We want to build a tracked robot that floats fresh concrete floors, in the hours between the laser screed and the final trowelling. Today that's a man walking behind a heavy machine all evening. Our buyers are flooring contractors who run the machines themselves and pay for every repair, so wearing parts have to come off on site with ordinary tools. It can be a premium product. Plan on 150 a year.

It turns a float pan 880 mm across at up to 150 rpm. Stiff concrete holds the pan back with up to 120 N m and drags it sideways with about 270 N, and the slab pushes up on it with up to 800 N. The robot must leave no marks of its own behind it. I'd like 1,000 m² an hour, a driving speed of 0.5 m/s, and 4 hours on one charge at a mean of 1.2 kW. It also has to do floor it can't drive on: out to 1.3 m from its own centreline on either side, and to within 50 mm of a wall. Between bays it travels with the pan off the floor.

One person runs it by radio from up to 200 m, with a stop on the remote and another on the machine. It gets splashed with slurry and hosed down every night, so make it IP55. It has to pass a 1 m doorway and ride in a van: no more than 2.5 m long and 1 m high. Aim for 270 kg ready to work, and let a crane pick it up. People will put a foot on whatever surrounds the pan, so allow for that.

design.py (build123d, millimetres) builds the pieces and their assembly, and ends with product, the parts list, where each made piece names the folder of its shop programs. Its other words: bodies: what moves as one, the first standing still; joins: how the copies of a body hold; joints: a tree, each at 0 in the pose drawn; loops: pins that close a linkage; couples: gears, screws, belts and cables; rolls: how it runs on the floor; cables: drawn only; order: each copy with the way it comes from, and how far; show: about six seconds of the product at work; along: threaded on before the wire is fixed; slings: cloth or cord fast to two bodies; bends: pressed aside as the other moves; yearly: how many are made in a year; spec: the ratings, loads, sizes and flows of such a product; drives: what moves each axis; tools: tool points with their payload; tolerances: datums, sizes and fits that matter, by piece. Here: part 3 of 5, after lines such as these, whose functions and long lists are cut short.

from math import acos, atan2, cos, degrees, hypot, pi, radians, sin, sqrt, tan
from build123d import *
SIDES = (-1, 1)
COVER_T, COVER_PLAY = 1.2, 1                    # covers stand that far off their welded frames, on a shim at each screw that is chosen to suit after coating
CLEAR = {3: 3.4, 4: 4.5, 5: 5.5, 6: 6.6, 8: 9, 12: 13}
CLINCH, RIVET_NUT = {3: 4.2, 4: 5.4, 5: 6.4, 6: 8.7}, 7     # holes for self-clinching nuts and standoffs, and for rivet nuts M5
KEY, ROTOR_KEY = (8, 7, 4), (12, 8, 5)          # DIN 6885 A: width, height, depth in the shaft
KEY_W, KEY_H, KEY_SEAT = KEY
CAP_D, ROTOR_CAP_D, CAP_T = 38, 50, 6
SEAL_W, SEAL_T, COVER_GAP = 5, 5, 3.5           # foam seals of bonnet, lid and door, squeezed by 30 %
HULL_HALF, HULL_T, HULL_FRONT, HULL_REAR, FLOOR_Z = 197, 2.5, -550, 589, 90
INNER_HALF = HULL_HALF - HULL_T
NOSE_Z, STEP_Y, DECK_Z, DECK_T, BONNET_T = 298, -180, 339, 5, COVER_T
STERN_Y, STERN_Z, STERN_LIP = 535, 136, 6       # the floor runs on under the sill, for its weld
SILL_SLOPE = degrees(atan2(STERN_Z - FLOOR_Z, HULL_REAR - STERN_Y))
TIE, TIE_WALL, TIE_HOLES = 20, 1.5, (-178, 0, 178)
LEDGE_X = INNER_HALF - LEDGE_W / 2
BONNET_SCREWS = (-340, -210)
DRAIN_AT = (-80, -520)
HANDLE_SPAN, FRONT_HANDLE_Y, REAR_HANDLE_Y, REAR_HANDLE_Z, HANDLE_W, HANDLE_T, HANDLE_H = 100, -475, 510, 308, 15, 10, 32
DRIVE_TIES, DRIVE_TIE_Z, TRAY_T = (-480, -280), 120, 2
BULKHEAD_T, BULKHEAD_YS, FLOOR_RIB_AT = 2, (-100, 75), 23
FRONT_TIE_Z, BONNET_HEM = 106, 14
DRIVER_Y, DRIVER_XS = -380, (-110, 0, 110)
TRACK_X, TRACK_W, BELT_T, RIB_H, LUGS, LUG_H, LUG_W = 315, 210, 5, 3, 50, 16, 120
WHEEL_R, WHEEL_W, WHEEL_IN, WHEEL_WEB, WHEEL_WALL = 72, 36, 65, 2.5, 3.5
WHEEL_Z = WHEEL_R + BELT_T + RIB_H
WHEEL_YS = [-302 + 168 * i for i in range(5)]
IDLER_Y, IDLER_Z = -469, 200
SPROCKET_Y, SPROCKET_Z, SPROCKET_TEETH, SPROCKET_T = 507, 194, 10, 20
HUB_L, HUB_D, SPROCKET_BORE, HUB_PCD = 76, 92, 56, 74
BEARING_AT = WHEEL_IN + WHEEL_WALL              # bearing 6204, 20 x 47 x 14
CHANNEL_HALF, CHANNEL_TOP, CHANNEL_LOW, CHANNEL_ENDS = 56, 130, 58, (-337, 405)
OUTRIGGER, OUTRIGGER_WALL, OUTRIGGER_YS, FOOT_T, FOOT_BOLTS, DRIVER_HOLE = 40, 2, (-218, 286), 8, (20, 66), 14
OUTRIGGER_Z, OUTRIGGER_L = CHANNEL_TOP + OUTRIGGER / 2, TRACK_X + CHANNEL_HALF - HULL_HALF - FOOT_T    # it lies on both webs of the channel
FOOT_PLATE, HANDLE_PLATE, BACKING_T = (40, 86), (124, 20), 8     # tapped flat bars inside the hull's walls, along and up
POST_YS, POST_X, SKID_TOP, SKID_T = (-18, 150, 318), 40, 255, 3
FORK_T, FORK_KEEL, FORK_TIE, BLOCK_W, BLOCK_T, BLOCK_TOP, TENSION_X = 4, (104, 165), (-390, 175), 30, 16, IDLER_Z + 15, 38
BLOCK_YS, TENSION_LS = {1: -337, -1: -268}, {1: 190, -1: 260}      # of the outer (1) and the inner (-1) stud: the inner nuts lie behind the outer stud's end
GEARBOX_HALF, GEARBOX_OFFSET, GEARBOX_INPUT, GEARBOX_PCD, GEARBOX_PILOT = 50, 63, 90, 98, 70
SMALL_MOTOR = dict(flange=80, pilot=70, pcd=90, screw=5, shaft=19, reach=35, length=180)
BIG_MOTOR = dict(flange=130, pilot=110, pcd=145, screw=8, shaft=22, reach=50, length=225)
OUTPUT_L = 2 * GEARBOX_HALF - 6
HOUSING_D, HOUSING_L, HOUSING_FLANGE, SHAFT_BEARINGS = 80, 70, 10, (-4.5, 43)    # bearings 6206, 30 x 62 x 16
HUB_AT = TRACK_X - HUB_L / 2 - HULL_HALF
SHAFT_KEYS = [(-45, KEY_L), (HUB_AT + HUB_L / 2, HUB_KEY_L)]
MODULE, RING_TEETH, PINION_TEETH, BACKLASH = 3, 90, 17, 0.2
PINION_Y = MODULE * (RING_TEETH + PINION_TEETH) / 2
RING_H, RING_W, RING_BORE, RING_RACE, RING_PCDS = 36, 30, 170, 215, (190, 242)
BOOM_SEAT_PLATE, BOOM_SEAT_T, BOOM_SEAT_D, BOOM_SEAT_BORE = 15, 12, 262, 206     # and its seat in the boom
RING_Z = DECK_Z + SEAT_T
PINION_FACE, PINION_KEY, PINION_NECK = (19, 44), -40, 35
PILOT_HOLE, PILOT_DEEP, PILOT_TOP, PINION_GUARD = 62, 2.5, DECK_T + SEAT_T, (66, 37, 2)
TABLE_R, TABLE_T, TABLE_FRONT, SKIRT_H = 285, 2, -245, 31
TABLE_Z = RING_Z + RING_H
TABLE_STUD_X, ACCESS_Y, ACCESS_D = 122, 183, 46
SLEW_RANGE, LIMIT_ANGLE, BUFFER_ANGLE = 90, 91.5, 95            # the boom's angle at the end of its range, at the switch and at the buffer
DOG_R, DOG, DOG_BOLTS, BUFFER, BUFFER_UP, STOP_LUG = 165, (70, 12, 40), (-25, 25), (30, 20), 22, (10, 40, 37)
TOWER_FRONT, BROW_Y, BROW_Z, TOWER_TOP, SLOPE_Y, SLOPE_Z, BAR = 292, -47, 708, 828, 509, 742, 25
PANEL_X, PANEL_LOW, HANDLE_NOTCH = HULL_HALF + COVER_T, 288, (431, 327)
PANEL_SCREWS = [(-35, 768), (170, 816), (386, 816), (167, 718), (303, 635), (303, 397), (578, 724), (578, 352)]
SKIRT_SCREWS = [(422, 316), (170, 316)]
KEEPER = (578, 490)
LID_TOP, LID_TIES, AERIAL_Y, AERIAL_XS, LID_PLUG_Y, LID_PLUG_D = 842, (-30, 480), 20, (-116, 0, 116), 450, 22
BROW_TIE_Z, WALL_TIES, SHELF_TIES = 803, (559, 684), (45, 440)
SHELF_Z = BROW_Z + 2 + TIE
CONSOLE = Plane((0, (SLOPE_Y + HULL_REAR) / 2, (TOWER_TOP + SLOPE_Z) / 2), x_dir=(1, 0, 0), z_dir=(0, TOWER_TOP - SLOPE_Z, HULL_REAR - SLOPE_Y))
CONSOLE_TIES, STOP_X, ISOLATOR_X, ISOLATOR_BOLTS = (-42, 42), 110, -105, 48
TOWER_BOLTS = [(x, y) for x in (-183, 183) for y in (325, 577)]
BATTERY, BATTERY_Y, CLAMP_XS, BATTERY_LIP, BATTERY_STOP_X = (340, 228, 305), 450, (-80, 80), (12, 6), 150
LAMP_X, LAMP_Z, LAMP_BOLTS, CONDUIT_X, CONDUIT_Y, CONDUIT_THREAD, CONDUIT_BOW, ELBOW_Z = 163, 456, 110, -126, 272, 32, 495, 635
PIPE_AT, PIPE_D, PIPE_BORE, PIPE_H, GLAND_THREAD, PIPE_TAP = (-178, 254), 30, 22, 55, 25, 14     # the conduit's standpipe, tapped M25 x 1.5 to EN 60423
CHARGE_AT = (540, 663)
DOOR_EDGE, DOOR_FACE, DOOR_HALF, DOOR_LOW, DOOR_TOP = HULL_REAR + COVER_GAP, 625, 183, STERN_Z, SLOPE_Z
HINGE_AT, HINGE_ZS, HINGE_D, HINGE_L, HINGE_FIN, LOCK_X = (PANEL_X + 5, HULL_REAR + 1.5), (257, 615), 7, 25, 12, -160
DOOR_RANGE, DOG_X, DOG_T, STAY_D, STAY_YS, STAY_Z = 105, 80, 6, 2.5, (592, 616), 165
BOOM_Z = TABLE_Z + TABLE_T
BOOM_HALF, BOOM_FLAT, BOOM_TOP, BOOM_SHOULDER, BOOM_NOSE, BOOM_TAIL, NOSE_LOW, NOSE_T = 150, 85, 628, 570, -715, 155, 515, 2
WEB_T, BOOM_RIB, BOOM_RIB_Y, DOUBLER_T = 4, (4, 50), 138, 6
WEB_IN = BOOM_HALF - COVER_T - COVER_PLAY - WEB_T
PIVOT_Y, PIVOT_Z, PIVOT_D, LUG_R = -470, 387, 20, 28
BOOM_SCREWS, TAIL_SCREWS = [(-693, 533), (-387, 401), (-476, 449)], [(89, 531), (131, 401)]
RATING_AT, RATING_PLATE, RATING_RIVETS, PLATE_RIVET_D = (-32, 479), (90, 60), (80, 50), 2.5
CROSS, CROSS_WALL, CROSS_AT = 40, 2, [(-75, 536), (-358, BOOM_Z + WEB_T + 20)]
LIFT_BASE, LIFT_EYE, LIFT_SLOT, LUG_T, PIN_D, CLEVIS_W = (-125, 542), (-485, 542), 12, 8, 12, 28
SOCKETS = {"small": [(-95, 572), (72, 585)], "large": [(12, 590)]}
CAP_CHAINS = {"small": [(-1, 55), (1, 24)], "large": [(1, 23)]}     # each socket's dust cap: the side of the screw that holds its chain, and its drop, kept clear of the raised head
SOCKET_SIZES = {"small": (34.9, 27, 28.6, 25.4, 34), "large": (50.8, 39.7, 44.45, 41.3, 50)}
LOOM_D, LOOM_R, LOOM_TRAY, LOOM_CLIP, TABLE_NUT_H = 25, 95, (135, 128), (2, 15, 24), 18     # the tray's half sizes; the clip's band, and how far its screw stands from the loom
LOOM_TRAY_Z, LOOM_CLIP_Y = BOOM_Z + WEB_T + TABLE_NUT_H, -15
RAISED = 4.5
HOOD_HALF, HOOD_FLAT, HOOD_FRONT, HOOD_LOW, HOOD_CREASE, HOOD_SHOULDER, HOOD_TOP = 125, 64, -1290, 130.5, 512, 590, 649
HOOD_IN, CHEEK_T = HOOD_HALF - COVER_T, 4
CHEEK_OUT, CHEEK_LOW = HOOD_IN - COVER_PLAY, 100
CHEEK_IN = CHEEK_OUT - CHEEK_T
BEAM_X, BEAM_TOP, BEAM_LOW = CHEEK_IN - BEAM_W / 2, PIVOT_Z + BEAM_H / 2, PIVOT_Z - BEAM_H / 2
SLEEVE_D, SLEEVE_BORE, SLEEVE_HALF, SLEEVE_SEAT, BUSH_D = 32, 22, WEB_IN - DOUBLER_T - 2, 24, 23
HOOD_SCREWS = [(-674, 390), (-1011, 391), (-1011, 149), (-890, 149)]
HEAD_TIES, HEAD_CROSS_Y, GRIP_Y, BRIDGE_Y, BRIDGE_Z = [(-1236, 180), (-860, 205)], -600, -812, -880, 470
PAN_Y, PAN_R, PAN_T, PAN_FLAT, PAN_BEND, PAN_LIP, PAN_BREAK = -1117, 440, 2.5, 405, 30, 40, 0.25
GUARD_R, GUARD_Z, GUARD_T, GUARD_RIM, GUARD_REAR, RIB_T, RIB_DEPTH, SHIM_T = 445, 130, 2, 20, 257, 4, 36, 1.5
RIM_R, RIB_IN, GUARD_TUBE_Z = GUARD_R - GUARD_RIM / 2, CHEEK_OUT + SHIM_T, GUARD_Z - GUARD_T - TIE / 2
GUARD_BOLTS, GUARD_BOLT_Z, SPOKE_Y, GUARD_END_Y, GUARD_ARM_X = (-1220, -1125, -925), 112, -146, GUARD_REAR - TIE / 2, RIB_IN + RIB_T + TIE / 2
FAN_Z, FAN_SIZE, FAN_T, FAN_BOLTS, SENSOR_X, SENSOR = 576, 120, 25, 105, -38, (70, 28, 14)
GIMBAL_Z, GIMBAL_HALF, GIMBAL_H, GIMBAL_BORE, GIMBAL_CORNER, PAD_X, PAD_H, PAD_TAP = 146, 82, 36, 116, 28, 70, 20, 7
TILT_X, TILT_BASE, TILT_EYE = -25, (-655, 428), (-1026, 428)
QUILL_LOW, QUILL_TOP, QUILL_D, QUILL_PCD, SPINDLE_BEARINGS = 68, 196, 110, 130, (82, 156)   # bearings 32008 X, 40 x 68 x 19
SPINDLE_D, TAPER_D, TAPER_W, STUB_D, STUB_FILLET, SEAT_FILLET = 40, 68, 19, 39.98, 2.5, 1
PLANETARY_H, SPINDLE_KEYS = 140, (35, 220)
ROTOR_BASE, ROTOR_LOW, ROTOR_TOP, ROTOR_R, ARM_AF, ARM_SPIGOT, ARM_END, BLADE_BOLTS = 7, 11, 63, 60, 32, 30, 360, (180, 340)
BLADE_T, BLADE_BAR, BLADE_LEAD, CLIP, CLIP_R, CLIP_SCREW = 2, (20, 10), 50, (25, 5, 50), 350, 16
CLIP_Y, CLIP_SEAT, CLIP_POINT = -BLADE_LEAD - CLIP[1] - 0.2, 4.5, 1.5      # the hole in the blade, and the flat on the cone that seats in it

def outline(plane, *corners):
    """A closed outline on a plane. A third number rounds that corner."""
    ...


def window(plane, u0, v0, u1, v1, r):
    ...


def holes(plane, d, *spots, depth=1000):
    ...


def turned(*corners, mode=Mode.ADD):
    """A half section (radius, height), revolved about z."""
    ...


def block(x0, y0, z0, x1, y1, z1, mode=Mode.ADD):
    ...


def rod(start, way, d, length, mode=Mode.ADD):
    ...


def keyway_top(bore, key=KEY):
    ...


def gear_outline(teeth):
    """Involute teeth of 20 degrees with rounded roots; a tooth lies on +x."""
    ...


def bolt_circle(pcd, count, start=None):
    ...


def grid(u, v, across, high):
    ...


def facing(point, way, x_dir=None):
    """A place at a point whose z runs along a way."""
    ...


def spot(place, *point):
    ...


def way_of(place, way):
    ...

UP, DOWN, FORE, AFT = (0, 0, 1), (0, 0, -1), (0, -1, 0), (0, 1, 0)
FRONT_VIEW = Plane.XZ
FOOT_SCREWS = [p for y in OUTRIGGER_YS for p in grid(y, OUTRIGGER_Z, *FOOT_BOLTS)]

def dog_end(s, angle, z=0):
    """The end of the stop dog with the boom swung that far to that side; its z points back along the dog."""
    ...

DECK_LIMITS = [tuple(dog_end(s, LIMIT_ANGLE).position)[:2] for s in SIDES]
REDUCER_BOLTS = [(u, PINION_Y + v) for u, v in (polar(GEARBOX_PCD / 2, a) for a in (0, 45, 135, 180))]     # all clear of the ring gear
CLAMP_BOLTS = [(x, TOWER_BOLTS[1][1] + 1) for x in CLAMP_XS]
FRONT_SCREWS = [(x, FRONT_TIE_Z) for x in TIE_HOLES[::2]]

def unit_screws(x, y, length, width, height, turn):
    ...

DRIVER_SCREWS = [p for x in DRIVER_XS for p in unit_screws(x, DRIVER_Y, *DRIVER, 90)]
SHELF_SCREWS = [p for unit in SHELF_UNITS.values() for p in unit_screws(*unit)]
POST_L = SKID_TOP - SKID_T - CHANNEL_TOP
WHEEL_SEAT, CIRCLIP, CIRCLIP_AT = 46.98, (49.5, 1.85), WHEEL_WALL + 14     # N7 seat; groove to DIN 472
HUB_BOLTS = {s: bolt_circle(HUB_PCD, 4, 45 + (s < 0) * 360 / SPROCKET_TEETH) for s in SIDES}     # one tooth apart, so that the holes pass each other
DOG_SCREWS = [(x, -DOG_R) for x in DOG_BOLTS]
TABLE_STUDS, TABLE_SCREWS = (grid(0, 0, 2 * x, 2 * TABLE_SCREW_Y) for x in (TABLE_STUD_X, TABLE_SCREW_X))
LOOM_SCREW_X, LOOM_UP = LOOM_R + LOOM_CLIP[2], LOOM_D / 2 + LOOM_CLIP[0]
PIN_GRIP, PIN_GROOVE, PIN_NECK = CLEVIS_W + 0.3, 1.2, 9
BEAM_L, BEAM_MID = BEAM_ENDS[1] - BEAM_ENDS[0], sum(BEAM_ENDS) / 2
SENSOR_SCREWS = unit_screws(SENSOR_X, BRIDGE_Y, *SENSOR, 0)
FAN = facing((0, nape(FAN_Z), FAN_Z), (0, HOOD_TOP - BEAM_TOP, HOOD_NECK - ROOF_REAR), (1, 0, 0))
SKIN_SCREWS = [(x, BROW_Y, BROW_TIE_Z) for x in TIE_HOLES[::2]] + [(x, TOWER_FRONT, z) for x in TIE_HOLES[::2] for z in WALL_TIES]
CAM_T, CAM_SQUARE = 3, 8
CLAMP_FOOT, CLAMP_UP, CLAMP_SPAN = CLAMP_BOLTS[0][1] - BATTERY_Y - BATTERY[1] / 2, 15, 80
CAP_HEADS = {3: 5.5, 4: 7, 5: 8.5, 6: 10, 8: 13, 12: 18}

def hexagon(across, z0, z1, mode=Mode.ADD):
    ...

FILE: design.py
def make_ring(bore, outside, width):
    """A washer, a shaft seal or one ring of a bearing."""
    with BuildPart() as ring:
        turned((bore / 2, 0), (outside / 2, 0), (outside / 2, width), (bore / 2, width))
    return ring.part


def make_taper_ring(seat, play=0):
    """The cup, or the cone with its rollers, of a bearing 32008 X to ISO 355; the cone's back face is at z = 0."""
    small = 27.3 - play
    with BuildPart() as ring:
        turned((seat / 2, 0, SEAT_FILLET + 0.2), (small + TAPER_W * tan(radians(14.2)), 0), (small, TAPER_W), (seat / 2, TAPER_W))
    return ring.part


def make_bush(bore, outside, length, flange, collar):
    """z = 0 under its flange."""
    with BuildPart() as bush:
        turned((bore / 2, collar - length), (outside / 2, collar - length), (outside / 2, 0), (flange / 2, 0), (flange / 2, collar), (bore / 2, collar))
    return bush.part


def make_e_clip():
    with BuildPart() as clip:
        turned((4.5, 0), (9.25, 0), (9.25, 1.1), (4.5, 1.1))
        block(0, -3.8, 0, 10, 3.8, 1.1, Mode.SUBTRACT)
    return clip.part


def make_key(length, size=KEY):
    with BuildPart() as key:
        with BuildSketch(Plane.YZ):
            SlotOverall(length, size[0], rotation=90)
        extrude(amount=size[1])
    return key.part


def make_clinch_nut(m, d, high):
    with BuildPart() as nut:
        turned((m / 2, -0.9), (CLINCH[m] / 2, -0.9), (CLINCH[m] / 2, 0), (d / 2, 0), (d / 2, high), (m / 2, high))
    return nut.part


def make_rivet_nut():
    with BuildPart() as nut:
        turned((2.5, 0), (RIVET_NUT / 2, 0), (RIVET_NUT / 2, -11), (2.5, -11))
    return nut.part


def make_loom_clip():
    """The loom runs along y; z = 0 under the band."""
    band, width, reach = LOOM_CLIP
    with BuildPart() as clip:
        rod((0, -width / 2, LOOM_UP), AFT, 2 * LOOM_UP, width)
        block(0, -width / 2, 0, reach + 7, width / 2, band)
        holes(FRONT_VIEW, LOOM_D, (0, LOOM_UP))
        holes(Plane.XY, CLEAR[5], (reach, 0))
    return clip.part


def make_circlip():
    with BuildPart() as clip:
        turned((20.5, 0), (CIRCLIP[0] / 2, 0), (CIRCLIP[0] / 2, 1.75), (20.5, 1.75))
        block(0, -4, 0, 30, 4, 1.75, Mode.SUBTRACT)
    return clip.part


def make_buffer(d, high, m, stud):
    with BuildPart() as buffer:
        turned((0, -stud), (m / 2, -stud), (m / 2, 0), (d / 2, 0), (d / 2, high, 2), (0, high))
    return buffer.part


LIMIT_L, LIMIT_TOP = 45, TABLE_Z - DOG[2] - 2


def make_limit_switch():
    with BuildPart() as switch:
        rod((0, 0, 0), DOWN, 12, LIMIT_L)
    return switch.part


MOTOR_FLANGE, MOTOR_PLUG = 10, 16


def make_motor_case(flange, pilot, pcd, screw, shaft, reach, length, side_plug=None):
    """Stator, spring brake and encoder; the shaft points along +z. Both plugs are on the back, or the power plug is on the side."""
    with BuildPart() as case:
        extrude(window(Plane.XY, -flange / 2, -flange / 2, flange / 2, flange / 2, 4), amount=-MOTOR_FLANGE)
        with BuildSketch(Plane.XY.offset(-MOTOR_FLANGE)):
            RegularPolygon(flange / 2 - 1, 8, major_radius=False, rotation=22.5)
        extrude(amount=MOTOR_FLANGE - length)
        rod((0, 0, 0), UP, pilot - 0.05, 3)
        for s in SIDES[bool(side_plug):]:
            rod((s * flange / 4, 0, -length), DOWN, 22, MOTOR_PLUG)
        if side_plug:
            x, y, z = side_plug
            rod(side_plug, DOWN, 30, 50)
            block(x - 16, y - 16, z - 45, x + 16, y + 32, z - 77)
        turned(*rotor_section(flange, shaft, 3, length, 0.05, 1), mode=Mode.SUBTRACT)
        holes(Plane.XY, CLEAR[screw], *bolt_circle(pcd, 4))
    return case.part


def rotor_section(flange, shaft, reach, length, play=0, gap=0):
    """Shaft, magnet stack, brake disc and encoder disc."""
    r, points = shaft / 2 + play, []
    for top, bottom, share in ((0.14, 0.58, 0.27), (0.7, 0.74, 0.36), (0.87, 0.88, 0.25)):
        points += [(r, gap - top * length), (share * flange + gap, gap - top * length), (share * flange + gap, -bottom * length - gap), (r, -bottom * length - gap)]
    return [(0, reach), (r, reach), *points[:-1], (0, points[-1][1])]


def make_motor_rotor(flange, pilot, pcd, screw, shaft, reach, length):
    with BuildPart() as rotor:
        turned(*rotor_section(flange, shaft, reach, length))
    return rotor.part


def clamping_hub(bore, z, m):
    """A slit collar about that height, and the seat of the screw that draws it shut."""
    at = bore / 2 + m
    rod((0, 0, z - m - 1), UP, 2 * at + 2 * m + 2, 2 * m + 2)
    rod((0, 0, z - m - 1), UP, bore, 2 * m + 2, Mode.SUBTRACT)
    block(0, -0.75, z - m - 1, 2 * at, 0.75, z + m + 1, Mode.SUBTRACT)
    rod((at, m, z), AFT, CAP_HEADS[m] + 1, 30, Mode.SUBTRACT)
    rod((at, 0, z), AFT, CLEAR[m], 30, Mode.SUBTRACT)
    rod((at, 0, z), FORE, m, 30, Mode.SUBTRACT)


def hub_screw(bore, z, m):
    return facing((bore / 2 + m, m, z), AFT, (1, 0, 0))


SERVO_HUB, PAN_HUB, SPINDLE_HUB = (SMALL_MOTOR["shaft"], 11, 5), (BIG_MOTOR["shaft"], PLANETARY_H - 12, 6), (25, 12, 6)
CARRIER_TURN = 52
GEARBOX_MOTOR = facing((GEARBOX_OFFSET, -GEARBOX_INPUT, 0), AFT, (1, 0, 0))


def make_gearbox_case():
    """Hollow output along z, and a mounting face on each side."""
    half, mouth = GEARBOX_HALF, (GEARBOX_OFFSET, -GEARBOX_INPUT, 0)
    with BuildPart() as case:
        extrude(window(Plane.XY, -62, -62, 96, 62, 16), amount=half - 10, both=True)
        Cylinder(59, 2 * half)
        rod(mouth, AFT, 64, 30)
        extrude(window(Plane(GEARBOX_MOTOR), -40, -40, 40, 40, 4), amount=14)
        Cylinder(49.5, 28, mode=Mode.SUBTRACT)
        Cylinder(20.05, 2 * half, mode=Mode.SUBTRACT)
        rod(mouth, AFT, 28.1, 135, Mode.SUBTRACT)
        rod(mouth, AFT, SMALL_MOTOR["pilot"], 3.5, Mode.SUBTRACT)
        rod(mouth, AFT, 48, 19, Mode.SUBTRACT)
        rod((GEARBOX_MOTOR * hub_screw(*SERVO_HUB)).position, way_of(GEARBOX_MOTOR, AFT), 10, 50, Mode.SUBTRACT)
        holes(Plane(GEARBOX_MOTOR), 5, *bolt_circle(SMALL_MOTOR["pcd"], 4), depth=14)
        for s in SIDES:
            rod((0, 0, s * half), (0, 0, -s), GEARBOX_PILOT, 2.6, Mode.SUBTRACT)
            rod((0, 0, s * half), (0, 0, -s), 52, 5, Mode.SUBTRACT)
            holes(Plane.XY.offset(s * half), 8, *bolt_circle(GEARBOX_PCD, 8, 0), depth=18)
    return case.part


def make_gearbox_input():
    with BuildPart() as shaft:
        bore, deep = SMALL_MOTOR["shaft"] / 2, SMALL_MOTOR["reach"] + 2
        turned((bore, 5), (14, 5), (14, 70), (10, 70), (10, 78), (14, GEARBOX_INPUT), (10, 102), (10, 110), (14, 110), (14, 132), (0, 132), (0, deep), (bore, deep))
        clamping_hub(*SERVO_HUB)
    return shaft.part


def make_gearbox_output():
    with BuildPart() as wheel:
        Cylinder(20, OUTPUT_L)
        Cylinder(25, 27.95)     # its shoulders, between the case's bearings
        turned((0, -13), (45, -13), (48.8, 0), (45, 13), (0, 13))
        holes(Plane.XY, 25, (0, 0))
        block(0, -KEY_W / 2, -GEARBOX_HALF, keyway_top(25), KEY_W / 2, GEARBOX_HALF, Mode.SUBTRACT)
    return wheel.part


def make_planetary_case():
    top, pilot = PLANETARY_H, BIG_MOTOR["pilot"] / 2
    with BuildPart() as case:
        turned((0, -4), (54.98, -4), (54.98, 0), (73, 0), (73, 18), (60, 18), (60, top - 18), (0, top - 18))
        extrude(window(Plane.XY.offset(top), -65, -65, 65, 65, 4), amount=-18)
        turned((0, -4), (22.55, -4), (22.55, 3), (30, 3), (30, 21), (22.55, 21), (22.55, 59), (50, 59), (50, 101), (17.05, 101), (17.05, top - 21), (29, top - 21), (29, top - 3.5),
               (pilot, top - 3.5), (pilot, top), (0, top), mode=Mode.SUBTRACT)
        for screw in (hub_screw(*PAN_HUB), Rot(0, 0, CARRIER_TURN) * hub_screw(*SPINDLE_HUB)):
            rod(screw.position, way_of(screw, UP), 11.5, 80, Mode.SUBTRACT)
        holes(Plane.XY, 8, *bolt_circle(QUILL_PCD, 4), depth=18)
        holes(Plane.XY.offset(top), 8, *bolt_circle(BIG_MOTOR["pcd"], 4), depth=18)
    return case.part


def make_planetary_output():
    with BuildPart() as carrier:
        turned((12.5, -2), (22.5, -2), (22.5, 60), (49, 60), (49, 78), (0, 78), (0, 54), (12.5, 54))
        clamping_hub(*SPINDLE_HUB)
        block(0, -KEY_W / 2, -2, -keyway_top(25), KEY_W / 2, 52, Mode.SUBTRACT)
    return carrier.part


def make_planetary_input():
    top, bore = PLANETARY_H - 5, BIG_MOTOR["shaft"] / 2
    with BuildPart() as sun:
        turned((0, 79), (17, 79), (17, top), (bore, top), (bore, 88), (0, 88))
        clamping_hub(*PAN_HUB)
    return sun.part


def make_ring_inner():
    race = RING_RACE / 2 - 0.05
    with BuildPart() as ring:
        turned((RING_BORE / 2, 0.6), (RING_BORE / 2 + 0.6, 0), (race, 0), (race, 12), (race + 6, 18), (race, 24), (race, RING_W), (RING_BORE / 2, RING_W))
        holes(Plane.XY, CLEAR[8], *bolt_circle(RING_PCDS[0], 8))
    return ring.part


def make_ring_outer():
    race = RING_RACE / 2
    with BuildPart() as ring:
        extrude(Plane.XY.offset(RING_H - RING_W) * gear_outline(RING_TEETH), amount=RING_W, dir=UP)
        turned((0, 0), (race, 0), (race, 12), (race + 6, 18), (race, 24), (race, RING_H - 0.6), (race + 0.6, RING_H), (0, RING_H), mode=Mode.SUBTRACT)
        holes(Plane.XY.offset(RING_H), 8, *bolt_circle(RING_PCDS[1], 8), depth=22)
    return ring.part


ACTUATOR_ROD, ACTUATOR_TUBE = 24, 275


def clevis(way, deep):
    """A slotted eye that opens along that way."""
    extrude(outline(FRONT_VIEW, (14 * way, -14, 13), (14 * way, 14, 13), (-(deep + 8) * way, 14), (-(deep + 8) * way, -14)), amount=CLEVIS_W / 2, both=True)
    block(15 * way, -LUG_T / 2 - 0.3, -15, -deep * way, LUG_T / 2 + 0.3, 15, Mode.SUBTRACT)
    holes(FRONT_VIEW, PIN_D, (0, 0))


def make_actuator_case(crosswise):
    """Along x from its rear eye; the motor lies across it, or under it."""
    with BuildPart() as case:
        clevis(-1, 26)
        if crosswise:
            extrude(window(FRONT_VIEW, 32, -30, 105, 32, 6), amount=28, both=True)
            rod((64, 28, 0), AFT, 58, 76)
            rod((64, 104, 0), AFT, 26, 4)
        else:
            extrude(window(Plane.YZ.offset(32), -36, -98, 36, 30, 20), amount=60)
            rod((92, 0, -64), (1, 0, 0), 62, 115)
        rod((90, 0, 0), (1, 0, 0), 42, ACTUATOR_TUBE - 90)
        rod((ACTUATOR_TUBE, 0, 0), (-1, 0, 0), ACTUATOR_ROD + 0.1, 165, Mode.SUBTRACT)
    return case.part


def make_actuator_rod(fork):
    """Along -x from its eye; the long fork leaves the slotted lever its travel."""
    with BuildPart() as ram:
        clevis(1, fork)
        rod((-fork - 4, 0, 0), (-1, 0, 0), ACTUATOR_ROD, 160)
    return ram.part


def make_unit(length, width, height):
    """A cased electrical unit with a foot at each end, and its plugs in a row on top."""
    body = length / 2 - 13
    with BuildPart() as unit:
        extrude(window(Plane.XY, -length / 2, -width / 2, length / 2, width / 2, 3), amount=3)
        extrude(window(Plane.XY, -body, -width / 2, body, width / 2, 3), amount=height)
        block(3 - body, -9, height, body - 3, 9, height + 10)
        for y in range(18, width // 2 - 5, 8):
            for s in SIDES:
                block(-body, s * y, height - 10, body, s * (y + 4), height, Mode.SUBTRACT)
        holes(Plane.XY, CLEAR[4], *unit_screws(0, 0, length, width, height, 0))
    return unit.part


def make_fan():
    half, hub = FAN_SIZE / 2, 22
    with BuildPart() as fan:
        extrude(window(Plane.XY, -half, -half, half, half, 5), amount=-FAN_T)
        holes(Plane.XY, FAN_SIZE - 4, (0, 0))
        holes(Plane.XY, CLEAR[4], *grid(0, 0, FAN_BOLTS, FAN_BOLTS))
        rod((0, 0, -2), DOWN, 2 * hub, FAN_T - 2)
        with Locations((0, 0, 1.5 - FAN_T)), PolarLocations(0, 2, 45, 180):
            Box(FAN_SIZE, 4, 3)
        with Locations((0, 0, -11)), PolarLocations(hub + 15, 7):
            Box(34, 22, 1.5, rotation=(40, 0, 0))
    return fan.part


BATTERY_POLES, POLE_Z, POLE_OUT, POLE_H = {"minus": 52, "charge": 100, "plus": 148}, 235, 18, 28


def make_battery():
    """Its three right-angle plugs and its handle face the door; the lip at its foot goes under the battery stops."""
    (w, d, h), (lip, lip_t) = BATTERY, BATTERY_LIP
    with BuildPart() as pack:
        extrude(window(Plane.XY, -w / 2, -d / 2, w / 2, d / 2, 6), amount=h)
        block(6 - w / 2, -d / 2 - lip, 0, w / 2 - 6, -d / 2, lip_t)
        for x in BATTERY_POLES.values():
            rod((x, d / 2, POLE_Z), AFT, 26, POLE_OUT + 13)
            rod((x, d / 2 + POLE_OUT, POLE_Z), UP, 17, POLE_H)
        extrude(outline(Plane.XY.offset(120), (-70, d / 2), (-70, d / 2 + 44, 16), (70, d / 2 + 44, 16), (70, d / 2), (58, d / 2), (58, d / 2 + 32, 6), (-58, d / 2 + 32, 6), (-58, d / 2)), amount=18)
        holes(FRONT_VIEW.offset(-d / 2), 6, *[(s * CLAMP_SPAN / 2, CLAMP_UP) for s in SIDES], depth=14)
    return pack.part


def make_panel_part(m, stud, *head):
    """A round fitting that a nut holds in a panel hole; head is its half section above the panel."""
    with BuildPart() as fitting:
        turned((0, -stud), (m / 2, -stud), (m / 2, 0), *head)
    return fitting.part


def make_isolator():
    with BuildPart() as switch:
        extrude(window(Plane.XY, -30, -30, 30, 30, 5), amount=-42)
        turned((0, 0), (22, 0), (22, 12, 3), (0, 12))
        extrude(window(Plane.XY.offset(12), -21, -8, 21, 8, 7), amount=20)
        holes(Plane.XY, 4, *grid(0, 0, ISOLATOR_BOLTS, ISOLATOR_BOLTS), depth=10)
    return switch.part


def make_lamp():
    with BuildPart() as lamp:
        extrude(window(Plane.XY, -23, -74, 23, 74, 8), amount=18)
        fillet(lamp.edges().group_by(Axis.Z)[-1], 4)
        extrude(window(Plane.XY.offset(18), -12, -54, 12, 54, 8), amount=3, taper=30)
        holes(Plane.XY, 4, *[(0, s * LAMP_BOLTS / 2) for s in SIDES], depth=10)
    return lamp.part


ELBOW_OUT, ELBOW_DROP, CONDUIT_STUD = TOWER_FRONT - CONDUIT_Y, 48, (10, 12)
GLAND_KNEE, GLAND_L = Pos(0, 0, 12) * Rot(0, 45, 0), 32


def make_elbow():
    r, stud = CONDUIT_THREAD / 2, CONDUIT_STUD[0]
    with BuildPart() as elbow:
        turned((0, -stud), (r, -stud), (r, 0), (28, 0), (28, 2), (17, 2), (17, ELBOW_OUT + 17, 10), (0, ELBOW_OUT + 17))
        rod((0, 0, ELBOW_OUT), FORE, 29, ELBOW_DROP)
        rod((0, -30, ELBOW_OUT), FORE, 34, 12)
    return elbow.part


def make_deck_connector():
    """A conduit gland whose neck swivels; its cap nut faces up and inward."""
    r, stud = GLAND_THREAD / 2, CONDUIT_STUD[1]
    with BuildPart() as gland:
        turned((0, -stud), (r, -stud), (r, 0), (14, 0), (14, GLAND_KNEE.position.Z + 14, 13), (0, GLAND_KNEE.position.Z + 14))
        hexagon(PIPE_D, 0, 6)
        rod(GLAND_KNEE.position, way_of(GLAND_KNEE, UP), 27, GLAND_L)
        rod(spot(GLAND_KNEE, 0, 0, GLAND_L), way_of(GLAND_KNEE, DOWN), 32, 14)
    return gland.part


SOCKET_BACK, PLUG_END, CAP_END = 14, 72, 30


def make_socket(flange, bolts, thread, barrel, nut):
    with BuildPart() as socket:
        extrude(window(Plane.XY, -flange / 2, -flange / 2, flange / 2, flange / 2, 4), amount=3)
        rod((0, 0, 0), UP, thread, 20)
        rod((0, 0, 0), DOWN, barrel, SOCKET_BACK)
        holes(Plane.XY, CLEAR[3], *grid(0, 0, bolts, bolts))
    return socket.part


def make_plug(flange, bolts, thread, barrel, nut, capped=False):
    r, ring = barrel / 2, nut / 2
    shell = [(ring, CAP_END, 2), (0, CAP_END)] if capped else [(ring, 26), (r, 26), (r, 32), (r + 2, 32), (r + 2, 44), (r - 2, 48), (r - 2, 58), (r, 58), (r, 66), (r - 5, PLUG_END), (0, PLUG_END)]
    with BuildPart() as plug:
        turned((0, 20), (thread / 2, 20), (thread / 2, 8), (ring, 8), *shell)
    return plug.part


def make_hinge_leaf():
    """Its fin lies on the outside of the wall, ahead of the door's seal."""
    wall, front, seal = HULL_HALF - HINGE_AT[0], HULL_REAR - HINGE_FIN - HINGE_AT[1], DOOR_EDGE - SEAL_T - 0.3 - HINGE_AT[1]
    with BuildPart() as leaf:
        rod((0, 0, 0), DOWN, HINGE_D, HINGE_L)
        rod((0, 0, 0), UP, 3.9, HINGE_L - 7)
        extrude(outline(Plane.XY, (wall, front), (wall + 2.5, front), (2, -2), (-2, -1), (-3, seal), (wall, seal)), amount=-HINGE_L)
    return leaf.part


def make_hinge_knuckle():
    """Its fin lies on the door's sloping flange."""
    rim = Vector(PANEL_X, DOOR_EDGE) - Vector(HINGE_AT)
    slope = Vector(DOOR_HALF - PANEL_X, DOOR_FACE - DOOR_EDGE).normalized()
    with BuildPart() as knuckle:
        rod((0, 0, 0), UP, HINGE_D, HINGE_L)
        extrude(outline(Plane.XY, tuple(rim + slope * 0.5)[:2], (-2, 2.4), (1, 3), tuple(rim + slope * 9)[:2]), amount=HINGE_L)
        rod((0, 0, 0), UP, 4, HINGE_L - 5, Mode.SUBTRACT)
    return knuckle.part


def make_door_stay():
    """A cord with a loop at each end, slack behind the shut door; it is taut before the door reaches the track."""
    hinge, loop, bend = Axis((*HINGE_AT, 0), DOWN), 6.5, (STAY_YS[1] - STAY_YS[0]) / 2
    taut = (Vector(DOG_X, STAY_YS[1]) - hinge.position).rotate(Axis.Z, -DOOR_RANGE) + hinge.position - Vector(DOG_X, STAY_YS[0])
    eye, top = STAY_Z + loop + 0.8, STAY_Z + round((taut.length - pi * bend) / 2)
    with BuildPart() as stay:
        for y in STAY_YS:
            with Locations(facing((DOG_X, y, eye), AFT)):
                Torus(loop, STAY_D / 2)
            rod((DOG_X, y, eye + loop - 0.5), UP, 5, 10)
            rod((DOG_X, y, eye + loop), UP, STAY_D, top - eye - loop)
        with BuildSketch(Plane.XY.offset(top)) as rope, Locations((DOG_X, STAY_YS[1])):
            Circle(STAY_D / 2)
        revolve(rope.sketch, Axis((0, STAY_YS[0] + bend, top), (1, 0, 0)), 180)
    return stay.part


CAM_AT = KEEPER[0] - 2.5 - DOOR_FACE


def make_lock_body():
    with BuildPart() as body:
        turned((6.05, CAM_AT + 4), (9.5, CAM_AT + 4), (9.5, -14), (11, -14), (11, 0), (15, 0), (13, 5), (8.05, 5), (8.05, -2), (6.05, -2))
    return body.part

def make_lock_barrel():
    with BuildPart() as barrel:
        turned((0, CAM_AT), (8, CAM_AT), (8, CAM_AT + 3.9), (6, CAM_AT + 3.9), (6, -2), (8, -2), (8, 4), (0, 4))
        block(-CAM_SQUARE / 2, -CAM_SQUARE / 2, CAM_AT, CAM_SQUARE / 2, CAM_SQUARE / 2, CAM_AT - CAM_T + 0.2)
        block(-1, -5, -1, 1, 5, 4, Mode.SUBTRACT)
        rod((0, 0, CAM_AT - CAM_T), UP, 5, 14, Mode.SUBTRACT)
    return barrel.part


# Where every copy stands, and the body that carries it

HEAD = Pos(0, PIVOT_Y, PIVOT_Z) * Rot(-RAISED, 0, 0) * Pos(0, -PIVOT_Y, -PIVOT_Z)
PAN = HEAD * Pos(0, PAN_Y, 0)
HERE, ALONG_Y = Location(), Rot(0, 0, 90)
NAME = {-1: "right", 1: "left"}
AXLES = [(y, WHEEL_Z) for y in WHEEL_YS] + [(IDLER_Y, IDLER_Z)]
WHEELS = {f"wheel {n + 1}": spot for n, spot in enumerate((s, e, y, z) for s in SIDES for y, z in AXLES for e in SIDES)}
SHAFTS = {s: facing((s * HULL_HALF, SPROCKET_Y, SPROCKET_Z), (s, 0, 0), UP) for s in SIDES}
GEARBOXES = {NAME[s]: facing((s * (INNER_HALF - GEARBOX_HALF), SPROCKET_Y, SPROCKET_Z), (-1, 0, 0), UP) for s in SIDES}
GEARBOXES["slew"] = Pos(0, PINION_Y, DECK_Z - DECK_T - GEARBOX_HALF)
PINION = Pos(0, PINION_Y, DECK_Z - DECK_T) * Rot(0, 0, -90)
PAN_MOTOR = PAN * facing((0, 0, QUILL_TOP + PLANETARY_H), DOWN, (1, 0, 0))
ARMS = [PAN * Rot(0, 0, angle + CARRIER_TURN - 45) for angle in range(0, 360, 90)]
SPINDLE, PLANETARY = PAN * Rot(0, 0, CARRIER_TURN + 180), PAN * Pos(0, 0, QUILL_TOP)
TAPERS = [Pos(0, 0, SPINDLE_BEARINGS[0]), facing((0, 0, SPINDLE_BEARINGS[1] + TAPER_W), DOWN)]
CARRIER = PLANETARY * Rot(0, 0, CARRIER_TURN)
PAN_CLIP = Pos(CLIP_R, CLIP_Y, PAN_T + CLIP[0]) * Rot(0, 180, 0)
LOCK = facing((LOCK_X, DOOR_FACE, KEEPER[1]), AFT, (-1, 0, 0))
SLOPE = CONSOLE.location
BONNET_Z, SHELF_TOP, TRAY_TOP, BATTERY_Z = NOSE_Z + BONNET_T, SHELF_Z + TRAY_T, DRIVE_TIE_Z + TIE / 2 + TRAY_T, DECK_Z + TRAY_T


def actuator_places(base, eye):
    along = (eye - base).normalized()
    return [Plane(p, x_dir=along, z_dir=along.cross(Vector(1, 0, 0))).location for p in (base, eye)]


LIFT_CASE, LIFT_ROD = actuator_places(Vector(0, *LIFT_BASE), spot(HEAD, 0, *LIFT_EYE))
TILT_CASE, TILT_ROD = actuator_places(spot(HEAD, TILT_X, *TILT_BASE), spot(HEAD, TILT_X, *TILT_EYE))
PINS = [(body, place * facing((0, -CLEVIS_W / 2, 0), AFT, (1, 0, 0))) for body, place in (("lift actuator", LIFT_CASE), ("lift rod", LIFT_ROD), ("pitch actuator", TILT_CASE), ("pitch rod", TILT_ROD))]
CAPS = [(f"{NAME[s]} sprocket", SHAFTS[s] * Pos(0, 0, HUB_AT + HUB_L)) for s in SIDES] + [("slew pinion", PINION * facing((0, 0, 3 - 2 * GEARBOX_HALF), DOWN))]
CAPS += [("boom", facing((s * (WEB_IN + WEB_T), PIVOT_Y, PIVOT_Z), (s, 0, 0))) for s in SIDES] + [("rotor", PAN * facing((0, 0, ROTOR_LOW), DOWN))]
NOSE = {size: [facing((x, BOOM_NOSE, z), FORE, (1, 0, 0)) for x, z in spots] for size, spots in SOCKETS.items()}
CHARGE = facing((PANEL_X, *CHARGE_AT), (1, 0, 0), UP)
CHAIN_SCREWS = {size: [spot(place, s * SOCKET_SIZES[size][1] / 2, -SOCKET_SIZES[size][1] / 2, 6) for place, (s, _) in zip(NOSE[size], CAP_CHAINS[size])] for size in SOCKETS}
CHAIN_ENDS = {size: [Vector(p.X, BOOM_NOSE - SOCKET_SIZES[size][4] / 2 - 2, p.Z - drop) for p, (_, drop) in zip(CHAIN_SCREWS[size], CAP_CHAINS[size])] for size in SOCKETS}
SOCKET_BOLTS = [(body, place * Pos(*p), wall) for body, size, places, wall in (("boom", "small", NOSE["small"], NOSE_T), ("boom", "large", NOSE["large"], NOSE_T), ("hull", "small", [CHARGE], COVER_T))
                for place in places for p in grid(0, 0, SOCKET_SIZES[size][1], SOCKET_SIZES[size][1])]
HANDLES = [Pos(s * LEDGE_X, FRONT_HANDLE_Y, BONNET_Z) for s in SIDES] + [facing((s * HULL_HALF, REAR_HANDLE_Y, REAR_HANDLE_Z), (s, 0, 0), UP) for s in SIDES]
TIES = [Pos(0, y, DRIVE_TIE_Z) for y in DRIVE_TIES] + [facing((0, HULL_FRONT + TIE / 2, FRONT_TIE_Z), FORE, (1, 0, 0))]
TIES += [Pos(0, y, LID_TOP - COVER_T - TIE / 2) for y in LID_TIES]
TIES += [Pos(0, y, SHELF_Z - TIE / 2) for y in SHELF_TIES] + [facing((0, y + COVER_T + TIE / 2, z), FORE, (1, 0, 0)) for x, y, z in SKIN_SCREWS if x > 0]
TIES += [SLOPE * Pos(0, v, -COVER_T - TIE / 2) for v in CONSOLE_TIES]
TIE_NUTS = [(k, x) for k in range(len(TIES)) for x in TIE_HOLES if x or k in (3, 4)]     # the lid's ties take three screws
ELBOW = facing((CONDUIT_X, TOWER_FRONT, ELBOW_Z), FORE, (1, 0, 0))
DECK_PLUG = Pos(*PIPE_AT, DECK_Z + PIPE_H)
LOOM_CLIPS = [Pos(LOOM_R, LOOM_CLIP_Y, LOOM_TRAY_Z + TRAY_T), Pos(LOOM_R, CROSS_AT[1][0], CROSS_AT[1][1] + CROSS / 2)]


def on(body, places, frame=HERE):
    return [(body, frame * place) for place in places]


def level(z, spots):
    return [Pos(x, y, z) for x, y in spots]


def under(z, spots):
    return [facing((x, y, z), DOWN) for x, y in spots]


def outward(x, spots):
    """On both sides at that distance from the middle, pointing out."""
    return [facing((s * x, y, z), (s, 0, 0)) for s in SIDES for y, z in spots]


def inward(x, spots, x_dir=None):
    return [facing((s * x, y, z), (-s, 0, 0), x_dir) for s in SIDES for y, z in spots]


def pair(inner, t):
    """Two plates that are drawn from x = 0 to t, with their inner faces that far from the middle."""
    return [Pos(-inner - t, 0, 0), Pos(inner, 0, 0)]


def both_tracks(places):
    return [("hull", Pos(s * TRACK_X, 0, 0) * place) for s in SIDES for place in places]


def at_wheels(offset, turning):
    return [(name if turning else "hull", facing((s * TRACK_X + e * offset, y, z), (e, 0, 0), UP)) for name, (s, e, y, z) in WHEELS.items()]


def at_sprockets(places, turning=True):
    return [(f"{NAME[s]} sprocket" if turning else "hull", SHAFTS[s] * place) for s in SIDES for place in places]


def at_arms(*places):
    return [("rotor", arm * place) for arm in ARMS for place in places]


SPROCKET_SCREWS = under(HUB_AT, HUB_BOLTS[-1]) + level(HUB_AT + HUB_L, HUB_BOLTS[1])
TENSIONERS = [(e, s * (TRACK_X + e * TENSION_X)) for s in SIDES for e in SIDES]
STOPS = [dog_end(s, BUFFER_ANGLE, DECK_Z + BUFFER_UP) * Pos(0, 0, -BUFFER[1]) for s in SIDES]

PLACES = {
    "Hull tub": on("hull", [HERE]),
    "Deck": on("hull", [Pos(0, 0, DECK_Z - DECK_T)]),
    "Standpipe": on("hull", [Pos(*PIPE_AT, DECK_Z)]),
    "Standpipe bush": on("hull", under(DECK_Z - DECK_T, [PIPE_AT])),
    "Ring seat": on("hull", [Pos(0, 0, DECK_Z)]),
    "Bulkhead": on("hull", [Pos(0, y, 0) for y in BULKHEAD_YS]),
    "Floor rib": on("hull", [Pos(0, y + s * FLOOR_RIB_AT + BULKHEAD_T / 2, 0) for y in OUTRIGGER_YS for s in SIDES]),
    "Sill": on("hull", [Pos(0, STERN_Y, FLOOR_Z) * Rot(SILL_SLOPE, 0, 0)]),
    "Drain nut": on("hull", level(FLOOR_Z + HULL_T, [DRAIN_AT])),
    "Drain plug": on("hull", under(FLOOR_Z, [DRAIN_AT])),
    "Ledge": on("hull", [Pos(s * LEDGE_X, 0, NOSE_Z) for s in SIDES]),
    "Tie": on("hull", TIES),
    "Bonnet": on("hull", [HERE]),
    "Bonnet seal": on("hull", [HERE]),
    "Front screw": on("hull", [facing((x, HULL_FRONT - BONNET_T, z), FORE) for x, z in FRONT_SCREWS]),
    "Bonnet screw": on("hull", level(BONNET_Z, [(s * LEDGE_X, y) for s in SIDES for y in BONNET_SCREWS])),
    "Handle": on("hull", HANDLES),
    "Handle screw": on("hull", [handle * Pos(0, s * HANDLE_SPAN / 2, HANDLE_T) for handle in HANDLES for s in SIDES]),
    "Driver tray": on("hull", [Pos(0, 0, TRAY_TOP - TRAY_T)]),
    "Servo driver": on("hull", [Pos(x, DRIVER_Y, TRAY_TOP) * ALONG_Y for x in DRIVER_XS]),
    "Tray screw": on("hull", level(TRAY_TOP, [(x, y) for x in TIE_HOLES[::2] for y in DRIVE_TIES]) + level(SHELF_TOP, [(x, y) for x in TIE_HOLES[::2] for y in SHELF_TIES])),
    "Unit screw": on("hull", level(TRAY_TOP + 3, DRIVER_SCREWS) + level(SHELF_TOP + 3, SHELF_SCREWS)) + on("head", level(BRIDGE_Z + 5, SENSOR_SCREWS), HEAD),
    "Unit nut": on("hull", under(TRAY_TOP - TRAY_T, DRIVER_SCREWS) + under(SHELF_Z, SHELF_SCREWS)) + on("head", under(BRIDGE_Z, SENSOR_SCREWS), HEAD),
    "Handle plate": on("hull", [side * Pos(0, REAR_HANDLE_Y, REAR_HANDLE_Z) for side in pair(INNER_HALF - BACKING_T, BACKING_T)]),
    "Frame nut": on("hull", under(DECK_Z - DECK_T, TOWER_BOLTS + CLAMP_BOLTS)) + on("head", inward(CHEEK_IN, [(y, GUARD_BOLT_Z) for y in GUARD_BOLTS]), HEAD),
    "Panel clinch nut": on("hull", inward(INNER_HALF, SKIRT_SCREWS) + inward(INNER_HALF, PANEL_SCREWS + [KEEPER])),
    "Rivet nut": on("hull", [TIES[k] * Pos(x, 0, TIE / 2) for k, x in TIE_NUTS]) + on("boom", [Pos(LOOM_CLIP[2], 0, 0)], LOOM_CLIPS[1])
                 + on("head", level(BEAM_TOP, [(s * BEAM_X, BRIDGE_Y) for s in SIDES]), HEAD),

    "Track channel": both_tracks([HERE]),
    "Wheel axle": both_tracks([facing((0, y, WHEEL_Z), (1, 0, 0)) for y in WHEEL_YS]),
    "Outrigger": on("hull", [Pos(s * (HULL_HALF + FOOT_T + OUTRIGGER_L / 2), y, OUTRIGGER_Z) for s in SIDES for y in OUTRIGGER_YS]),
    "Outrigger foot": on("hull", [side * Pos(0, y, OUTRIGGER_Z) for side in pair(HULL_HALF, FOOT_T) for y in OUTRIGGER_YS]),
    "Foot screw": on("hull", outward(HULL_HALF + FOOT_T, FOOT_SCREWS)),
    "Foot plate": on("hull", [side * Pos(0, y, OUTRIGGER_Z) for side in pair(INNER_HALF - BACKING_T, BACKING_T) for y in OUTRIGGER_YS]),
    "Skid post": on("hull", [facing((s * (TRACK_X + POST_X), y, CHANNEL_TOP + POST_L / 2), (s, 0, 0), UP) for s in SIDES for y in POST_YS]),
    "Skid": on("hull", [Pos(s * (TRACK_X + POST_X), 0, 0) for s in SIDES]),
    "Idler fork": both_tracks(pair(CHANNEL_HALF, FORK_T)),
    "Fork tie": both_tracks([Pos(0, *FORK_TIE)]),
    "Sprocket stay": on("hull", pair(TRACK_X - CHANNEL_HALF - FORK_T, FORK_T)),
    "Tension block": on("hull", [Pos(s * TRACK_X, BLOCK_YS[s * e] + BLOCK_T / 2, 0) * Rot(0, 0, 180 * (e < 0)) for s in SIDES for e in SIDES]),
    "Idler axle": both_tracks([facing((0, IDLER_Y, IDLER_Z), (1, 0, 0), AFT)]),
    "Tension screw": on("hull", [facing((x, IDLER_Y - 13, IDLER_Z), FORE) for e, x in TENSIONERS if e > 0]),
    "Inner tension screw": on("hull", [facing((x, IDLER_Y - 13, IDLER_Z), FORE) for e, x in TENSIONERS if e < 0]),
    "Tension nut": on("hull", [facing((x, BLOCK_YS[e] + back, IDLER_Z), way) for e, x in TENSIONERS for back, way in ((0, FORE), (BLOCK_T, AFT))]),
    "Wheel": at_wheels(WHEEL_IN, True),
    "Wheel bearing outer": at_wheels(BEARING_AT, True),
    "Wheel bearing inner": at_wheels(BEARING_AT, False),
    "Circlip": at_wheels(BEARING_AT + 14.05, True),
    "Wheel washer": at_wheels(BEARING_AT + 14, False),
    "Wheel bolt": at_wheels(BEARING_AT + 16, False),
    "Track": both_tracks([HERE]),

    "Bearing housing": at_sprockets([HERE], False),
    "Housing screw": at_sprockets(level(HOUSING_FLANGE, bolt_circle(GEARBOX_PCD, 4)), False),
    "Shaft bearing outer": at_sprockets([Pos(0, 0, z) for z in SHAFT_BEARINGS], False),
    "Shaft bearing inner": at_sprockets([Pos(0, 0, z) for z in SHAFT_BEARINGS]),
    "Bearing spacer": at_sprockets([Pos(0, 0, SHAFT_BEARINGS[1]) * Rot(180, 0, 0)], False),
    "Shaft seal": at_sprockets([Pos(0, 0, HOUSING_L - 8)], False),
    "Sprocket shaft": at_sprockets([HERE]),
    "Sprocket hub": at_sprockets([Pos(0, 0, HUB_AT + HUB_L / 2)]),
    "Sprocket": at_sprockets([Pos(0, 0, HUB_AT) * Rot(0, 0, 360 / SPROCKET_TEETH), Pos(0, 0, HUB_AT + HUB_L - SPROCKET_T)]),
    "Sprocket washer": at_sprockets(SPROCKET_SCREWS),
    "Sprocket screw": at_sprockets([place * Pos(0, 0, 1.6) for place in SPROCKET_SCREWS]),
    "Hub key": at_sprockets([Pos(12.5 - KEY_SEAT, 0, SHAFT_KEYS[1][0])]),
    "Key": at_sprockets([Pos(12.5 - KEY_SEAT, 0, SHAFT_KEYS[0][0])]) + on("slew pinion", [Pos(12.5 - KEY_SEAT, 0, PINION_KEY)], PINION)
           + on("rotor", [Pos(12.5 - KEY_SEAT, 0, SPINDLE_KEYS[1])], SPINDLE),
    "End cap": CAPS[:-1],
    "End screw": [(body, place * Pos(0, 0, CAP_T)) for body, place in CAPS],
    "Track reducer": on("hull", [GEARBOXES[NAME[s]] for s in SIDES]),
    "Track reducer input": [(f"{NAME[s]} rotor", GEARBOXES[NAME[s]] * GEARBOX_MOTOR) for s in SIDES],
    "Track reducer output": [(f"{NAME[s]} sprocket", GEARBOXES[NAME[s]]) for s in SIDES],
    "Servo stator": on("hull", [place * GEARBOX_MOTOR for place in GEARBOXES.values()]),
    "Servo rotor": [(f"{name} rotor", place * GEARBOX_MOTOR) for name, place in GEARBOXES.items()],
    "Servo hub screw": [(f"{name} rotor", place * GEARBOX_MOTOR * hub_screw(*SERVO_HUB)) for name, place in GEARBOXES.items()],
    "Servo screw": on("hull", [place * GEARBOX_MOTOR * screw for place in GEARBOXES.values() for screw in under(-MOTOR_FLANGE, bolt_circle(SMALL_MOTOR["pcd"], 4))]),

    "Slew reducer": on("hull", [GEARBOXES["slew"]]),
    "Slew reducer input": on("slew rotor", [GEARBOXES["slew"] * GEARBOX_MOTOR]),
    "Slew reducer output": on("slew pinion", [PINION * Pos(0, 0, -GEARBOX_HALF)]),
    "Slew reducer screw": on("hull", level(RING_Z, REDUCER_BOLTS)),
    "Pinion": on("slew pinion", [PINION]),
    "Pilot ring": on("hull", [PINION]),
    "Pinion seal": on("hull", [PINION * Pos(0, 0, PILOT_TOP - 7.5)]),
    "Pinion guard": on("hull", [Pos(0, 0, DECK_Z)]),
    "Slewing ring inner": on("hull", [Pos(0, 0, RING_Z)]),
    "Slewing ring gear": on("boom", [Pos(0, 0, RING_Z)]),
    "Ring bolt": on("hull", level(RING_Z + RING_W, bolt_circle(RING_PCDS[0], 8))),
    "Ring nut": on("hull", under(DECK_Z - DECK_T, bolt_circle(RING_PCDS[0], 8))),
    "Stop lug": on("hull", STOPS),
    "Slew buffer": on("hull", STOPS),
    "Limit switch": on("hull", level(LIMIT_TOP, DECK_LIMITS)),
    "Limit switch nut": on("hull", under(DECK_Z - DECK_T, DECK_LIMITS)),
    "Turntable": on("boom", [Pos(0, 0, TABLE_Z)]),
    "Turntable skirt": on("boom", [Pos(0, 0, TABLE_Z) * Rot(0, 0, -90)]),
    "Stop dog": on("boom", [Pos(0, -DOG_R, TABLE_Z)]),
    "Turntable screw": on("boom", level(TABLE_Z + BOOM_SEAT_T, bolt_circle(RING_PCDS[1], 8))),
    "Table stud": on("boom", level(TABLE_Z - TABLE_T, TABLE_STUDS)),
    "Table nut": on("boom", level(BOOM_Z + WEB_T, TABLE_STUDS)),
    "Table bracket": on("boom", [Pos(x, y, TABLE_Z) * Rot(0, 0, 180 * (x < 0)) for x, y in TABLE_STUDS]),
    "Bracket nut": on("boom", under(TABLE_Z - TABLE_T, TABLE_SCREWS)),
    "Table screw": on("boom", level(BOOM_Z, TABLE_SCREWS)),
    "Access bung": on("boom", [Pos(0, ACCESS_Y, BOOM_Z)]),
    "Dog screw": on("boom", level(BOOM_Z + WEB_T, DOG_SCREWS)),

    "Boom base": on("boom", [Pos(0, 0, BOOM_Z)]),
    "Boom seat": on("boom", [Pos(0, 0, TABLE_Z)]),
    "Boom rib": on("boom", [Pos(0, s * BOOM_RIB_Y, BOOM_Z + WEB_T + BOOM_RIB[1] / 2) for s in SIDES]),
    "Boom web": on("boom", pair(WEB_IN, WEB_T)),
    "Pivot doubler": on("boom", pair(WEB_IN - DOUBLER_T, DOUBLER_T)),
    "Boom cross": on("boom", [Pos(0, *p) for p in CROSS_AT]),
    "Lift lug": on("boom", [HERE]),
    "Loom tray": on("boom", [Pos(0, 0, LOOM_TRAY_Z)]),
    "Loom tray screw": on("boom", level(LOOM_TRAY_Z + TRAY_T, TABLE_STUDS)),
    "Loom nut": on("boom", under(LOOM_TRAY_Z, [(LOOM_SCREW_X, LOOM_CLIP_Y)])),
    "Loom clip": on("boom", LOOM_CLIPS),
    "Loom clip screw": on("boom", [clip * Pos(LOOM_CLIP[2], 0, LOOM_CLIP[0]) for clip in LOOM_CLIPS]),
    "Pivot shaft": on("boom", [facing((0, PIVOT_Y, PIVOT_Z), (1, 0, 0))]),
    "Boom cover": on("boom", [HERE]),
    "Tail cover": on("boom", [HERE]),
    "Nose plate": on("boom", [Pos(0, BOOM_NOSE + NOSE_T, 0)]),
    "Tail plate": on("boom", [Pos(0, BOOM_TAIL, 0)]),
    "Rating plate": on("boom", [facing((-BOOM_HALF, *RATING_AT), (-1, 0, 0), AFT)]),
    "Plate rivet": on("boom", [facing((-BOOM_HALF - 1, y, z), (-1, 0, 0)) for y, z in grid(*RATING_AT, *RATING_RIVETS)]),
    "Boom screw": on("boom", outward(BOOM_HALF, BOOM_SCREWS + TAIL_SCREWS)),
    "Cover shim": on("boom", outward(WEB_IN + WEB_T, BOOM_SCREWS + TAIL_SCREWS)) + on("head", outward(CHEEK_OUT, HOOD_SCREWS), HEAD),
    "Small socket": on("boom", NOSE["small"]) + on("hull", [CHARGE]),
    "Large socket": on("boom", NOSE["large"]),
    "Small plug": on("boom", NOSE["small"]),
    "Large plug": on("boom", NOSE["large"]),
    "Socket cap": on("hull", [CHARGE]),
    "Small dust cap": on("boom", [Pos(end) * Pos(0, 0, -CAP_END) for end in CHAIN_ENDS["small"]]),
    "Large dust cap": on("boom", [Pos(end) * Pos(0, 0, -CAP_END) for end in CHAIN_ENDS["large"]]),
    "Socket screw": [(body, place * Pos(0, 0, 3)) for body, place, wall in SOCKET_BOLTS],
    "Socket nut": [(body, place * facing((0, 0, -wall), DOWN)) for body, place, wall in SOCKET_BOLTS],
    "Lift actuator": on("lift actuator", [LIFT_CASE]),
    "Lift rod": on("lift rod", [LIFT_ROD]),
    "Pitch actuator": on("pitch actuator", [TILT_CASE]),
    "Pitch rod": on("pitch rod", [TILT_ROD]),
    "Clevis pin": PINS,
    "E-clip": [(body, place * Pos(0, 0, PIN_GRIP + 0.05)) for body, place in PINS],

    "Pivot sleeve": on("head", [facing((0, PIVOT_Y, PIVOT_Z), (1, 0, 0))], HEAD),
    "Pivot bush": on("head", outward(SLEEVE_HALF, [(PIVOT_Y, PIVOT_Z)]), HEAD),
    "Head beam": on("head", [Pos(s * BEAM_X, BEAM_MID, PIVOT_Z) * ALONG_Y for s in SIDES], HEAD),
    "Head cross": on("head", [Pos(0, HEAD_CROSS_Y, PIVOT_Z)], HEAD),
    "Head tie": on("head", [Pos(0, *p) for p in HEAD_TIES], HEAD),
    "Head cheek": on("head", pair(CHEEK_IN, CHEEK_T), HEAD),
    "Lift lever": on("head", [HEAD]),
    "Pitch lug": on("head", [Pos(TILT_X, 0, 0)], HEAD),
    "Gimbal boss": on("head", outward(0, [(0, GIMBAL_Z)]), PAN),
    "Head grip": on("head", [Pos(s * BEAM_X, GRIP_Y, BEAM_TOP) for s in SIDES], HEAD),
    "Cable bridge": on("head", [Pos(0, BRIDGE_Y, BEAM_TOP) * Rot(0, 0, -90)], HEAD),
    "Bridge screw": on("head", level(BEAM_TOP + 2, [(s * BEAM_X, BRIDGE_Y) for s in SIDES]), HEAD),
    "Tilt sensor": on("head", [Pos(SENSOR_X, BRIDGE_Y, BRIDGE_Z + 2)], HEAD),
    "Hood side": on("head", pair(HOOD_IN, COVER_T), HEAD),
    "Hood roof": on("head", [HEAD]),
    "Hood front": on("head", [HEAD]),
    "Hood back": on("head", [HEAD]),
    "Hood screw": on("head", outward(HOOD_HALF, HOOD_SCREWS), HEAD),
    "Fan": on("head", [FAN * Pos(0, 0, -COVER_T)], HEAD),
    "Fan screw": on("head", level(0, grid(0, 0, FAN_BOLTS, FAN_BOLTS)), HEAD * FAN),
    "Fan nut": on("head", under(-COVER_T - FAN_T, grid(0, 0, FAN_BOLTS, FAN_BOLTS)), HEAD * FAN),
    "Guard": on("head", [Pos(0, 0, GUARD_Z)], PAN),
    "Guard rim": on("head", [Pos(0, 0, GUARD_TUBE_Z) * ALONG_Y], PAN),
    "Guard rib": on("head", pair(RIB_IN, RIB_T), PAN * Pos(0, 0, GUARD_Z - GUARD_T)),
    "Guard spoke": on("head", [Pos(0, SPOKE_Y, GUARD_TUBE_Z)], PAN),
    "Guard end": on("head", [Pos(0, GUARD_END_Y, GUARD_TUBE_Z)], PAN),
    "Guard arm": on("head", [facing((s * GUARD_ARM_X, 0, GUARD_TUBE_Z), (0, 0, s), FORE) for s in SIDES], PAN),
    "Guard shim": on("head", pair(CHEEK_OUT, SHIM_T), HEAD),
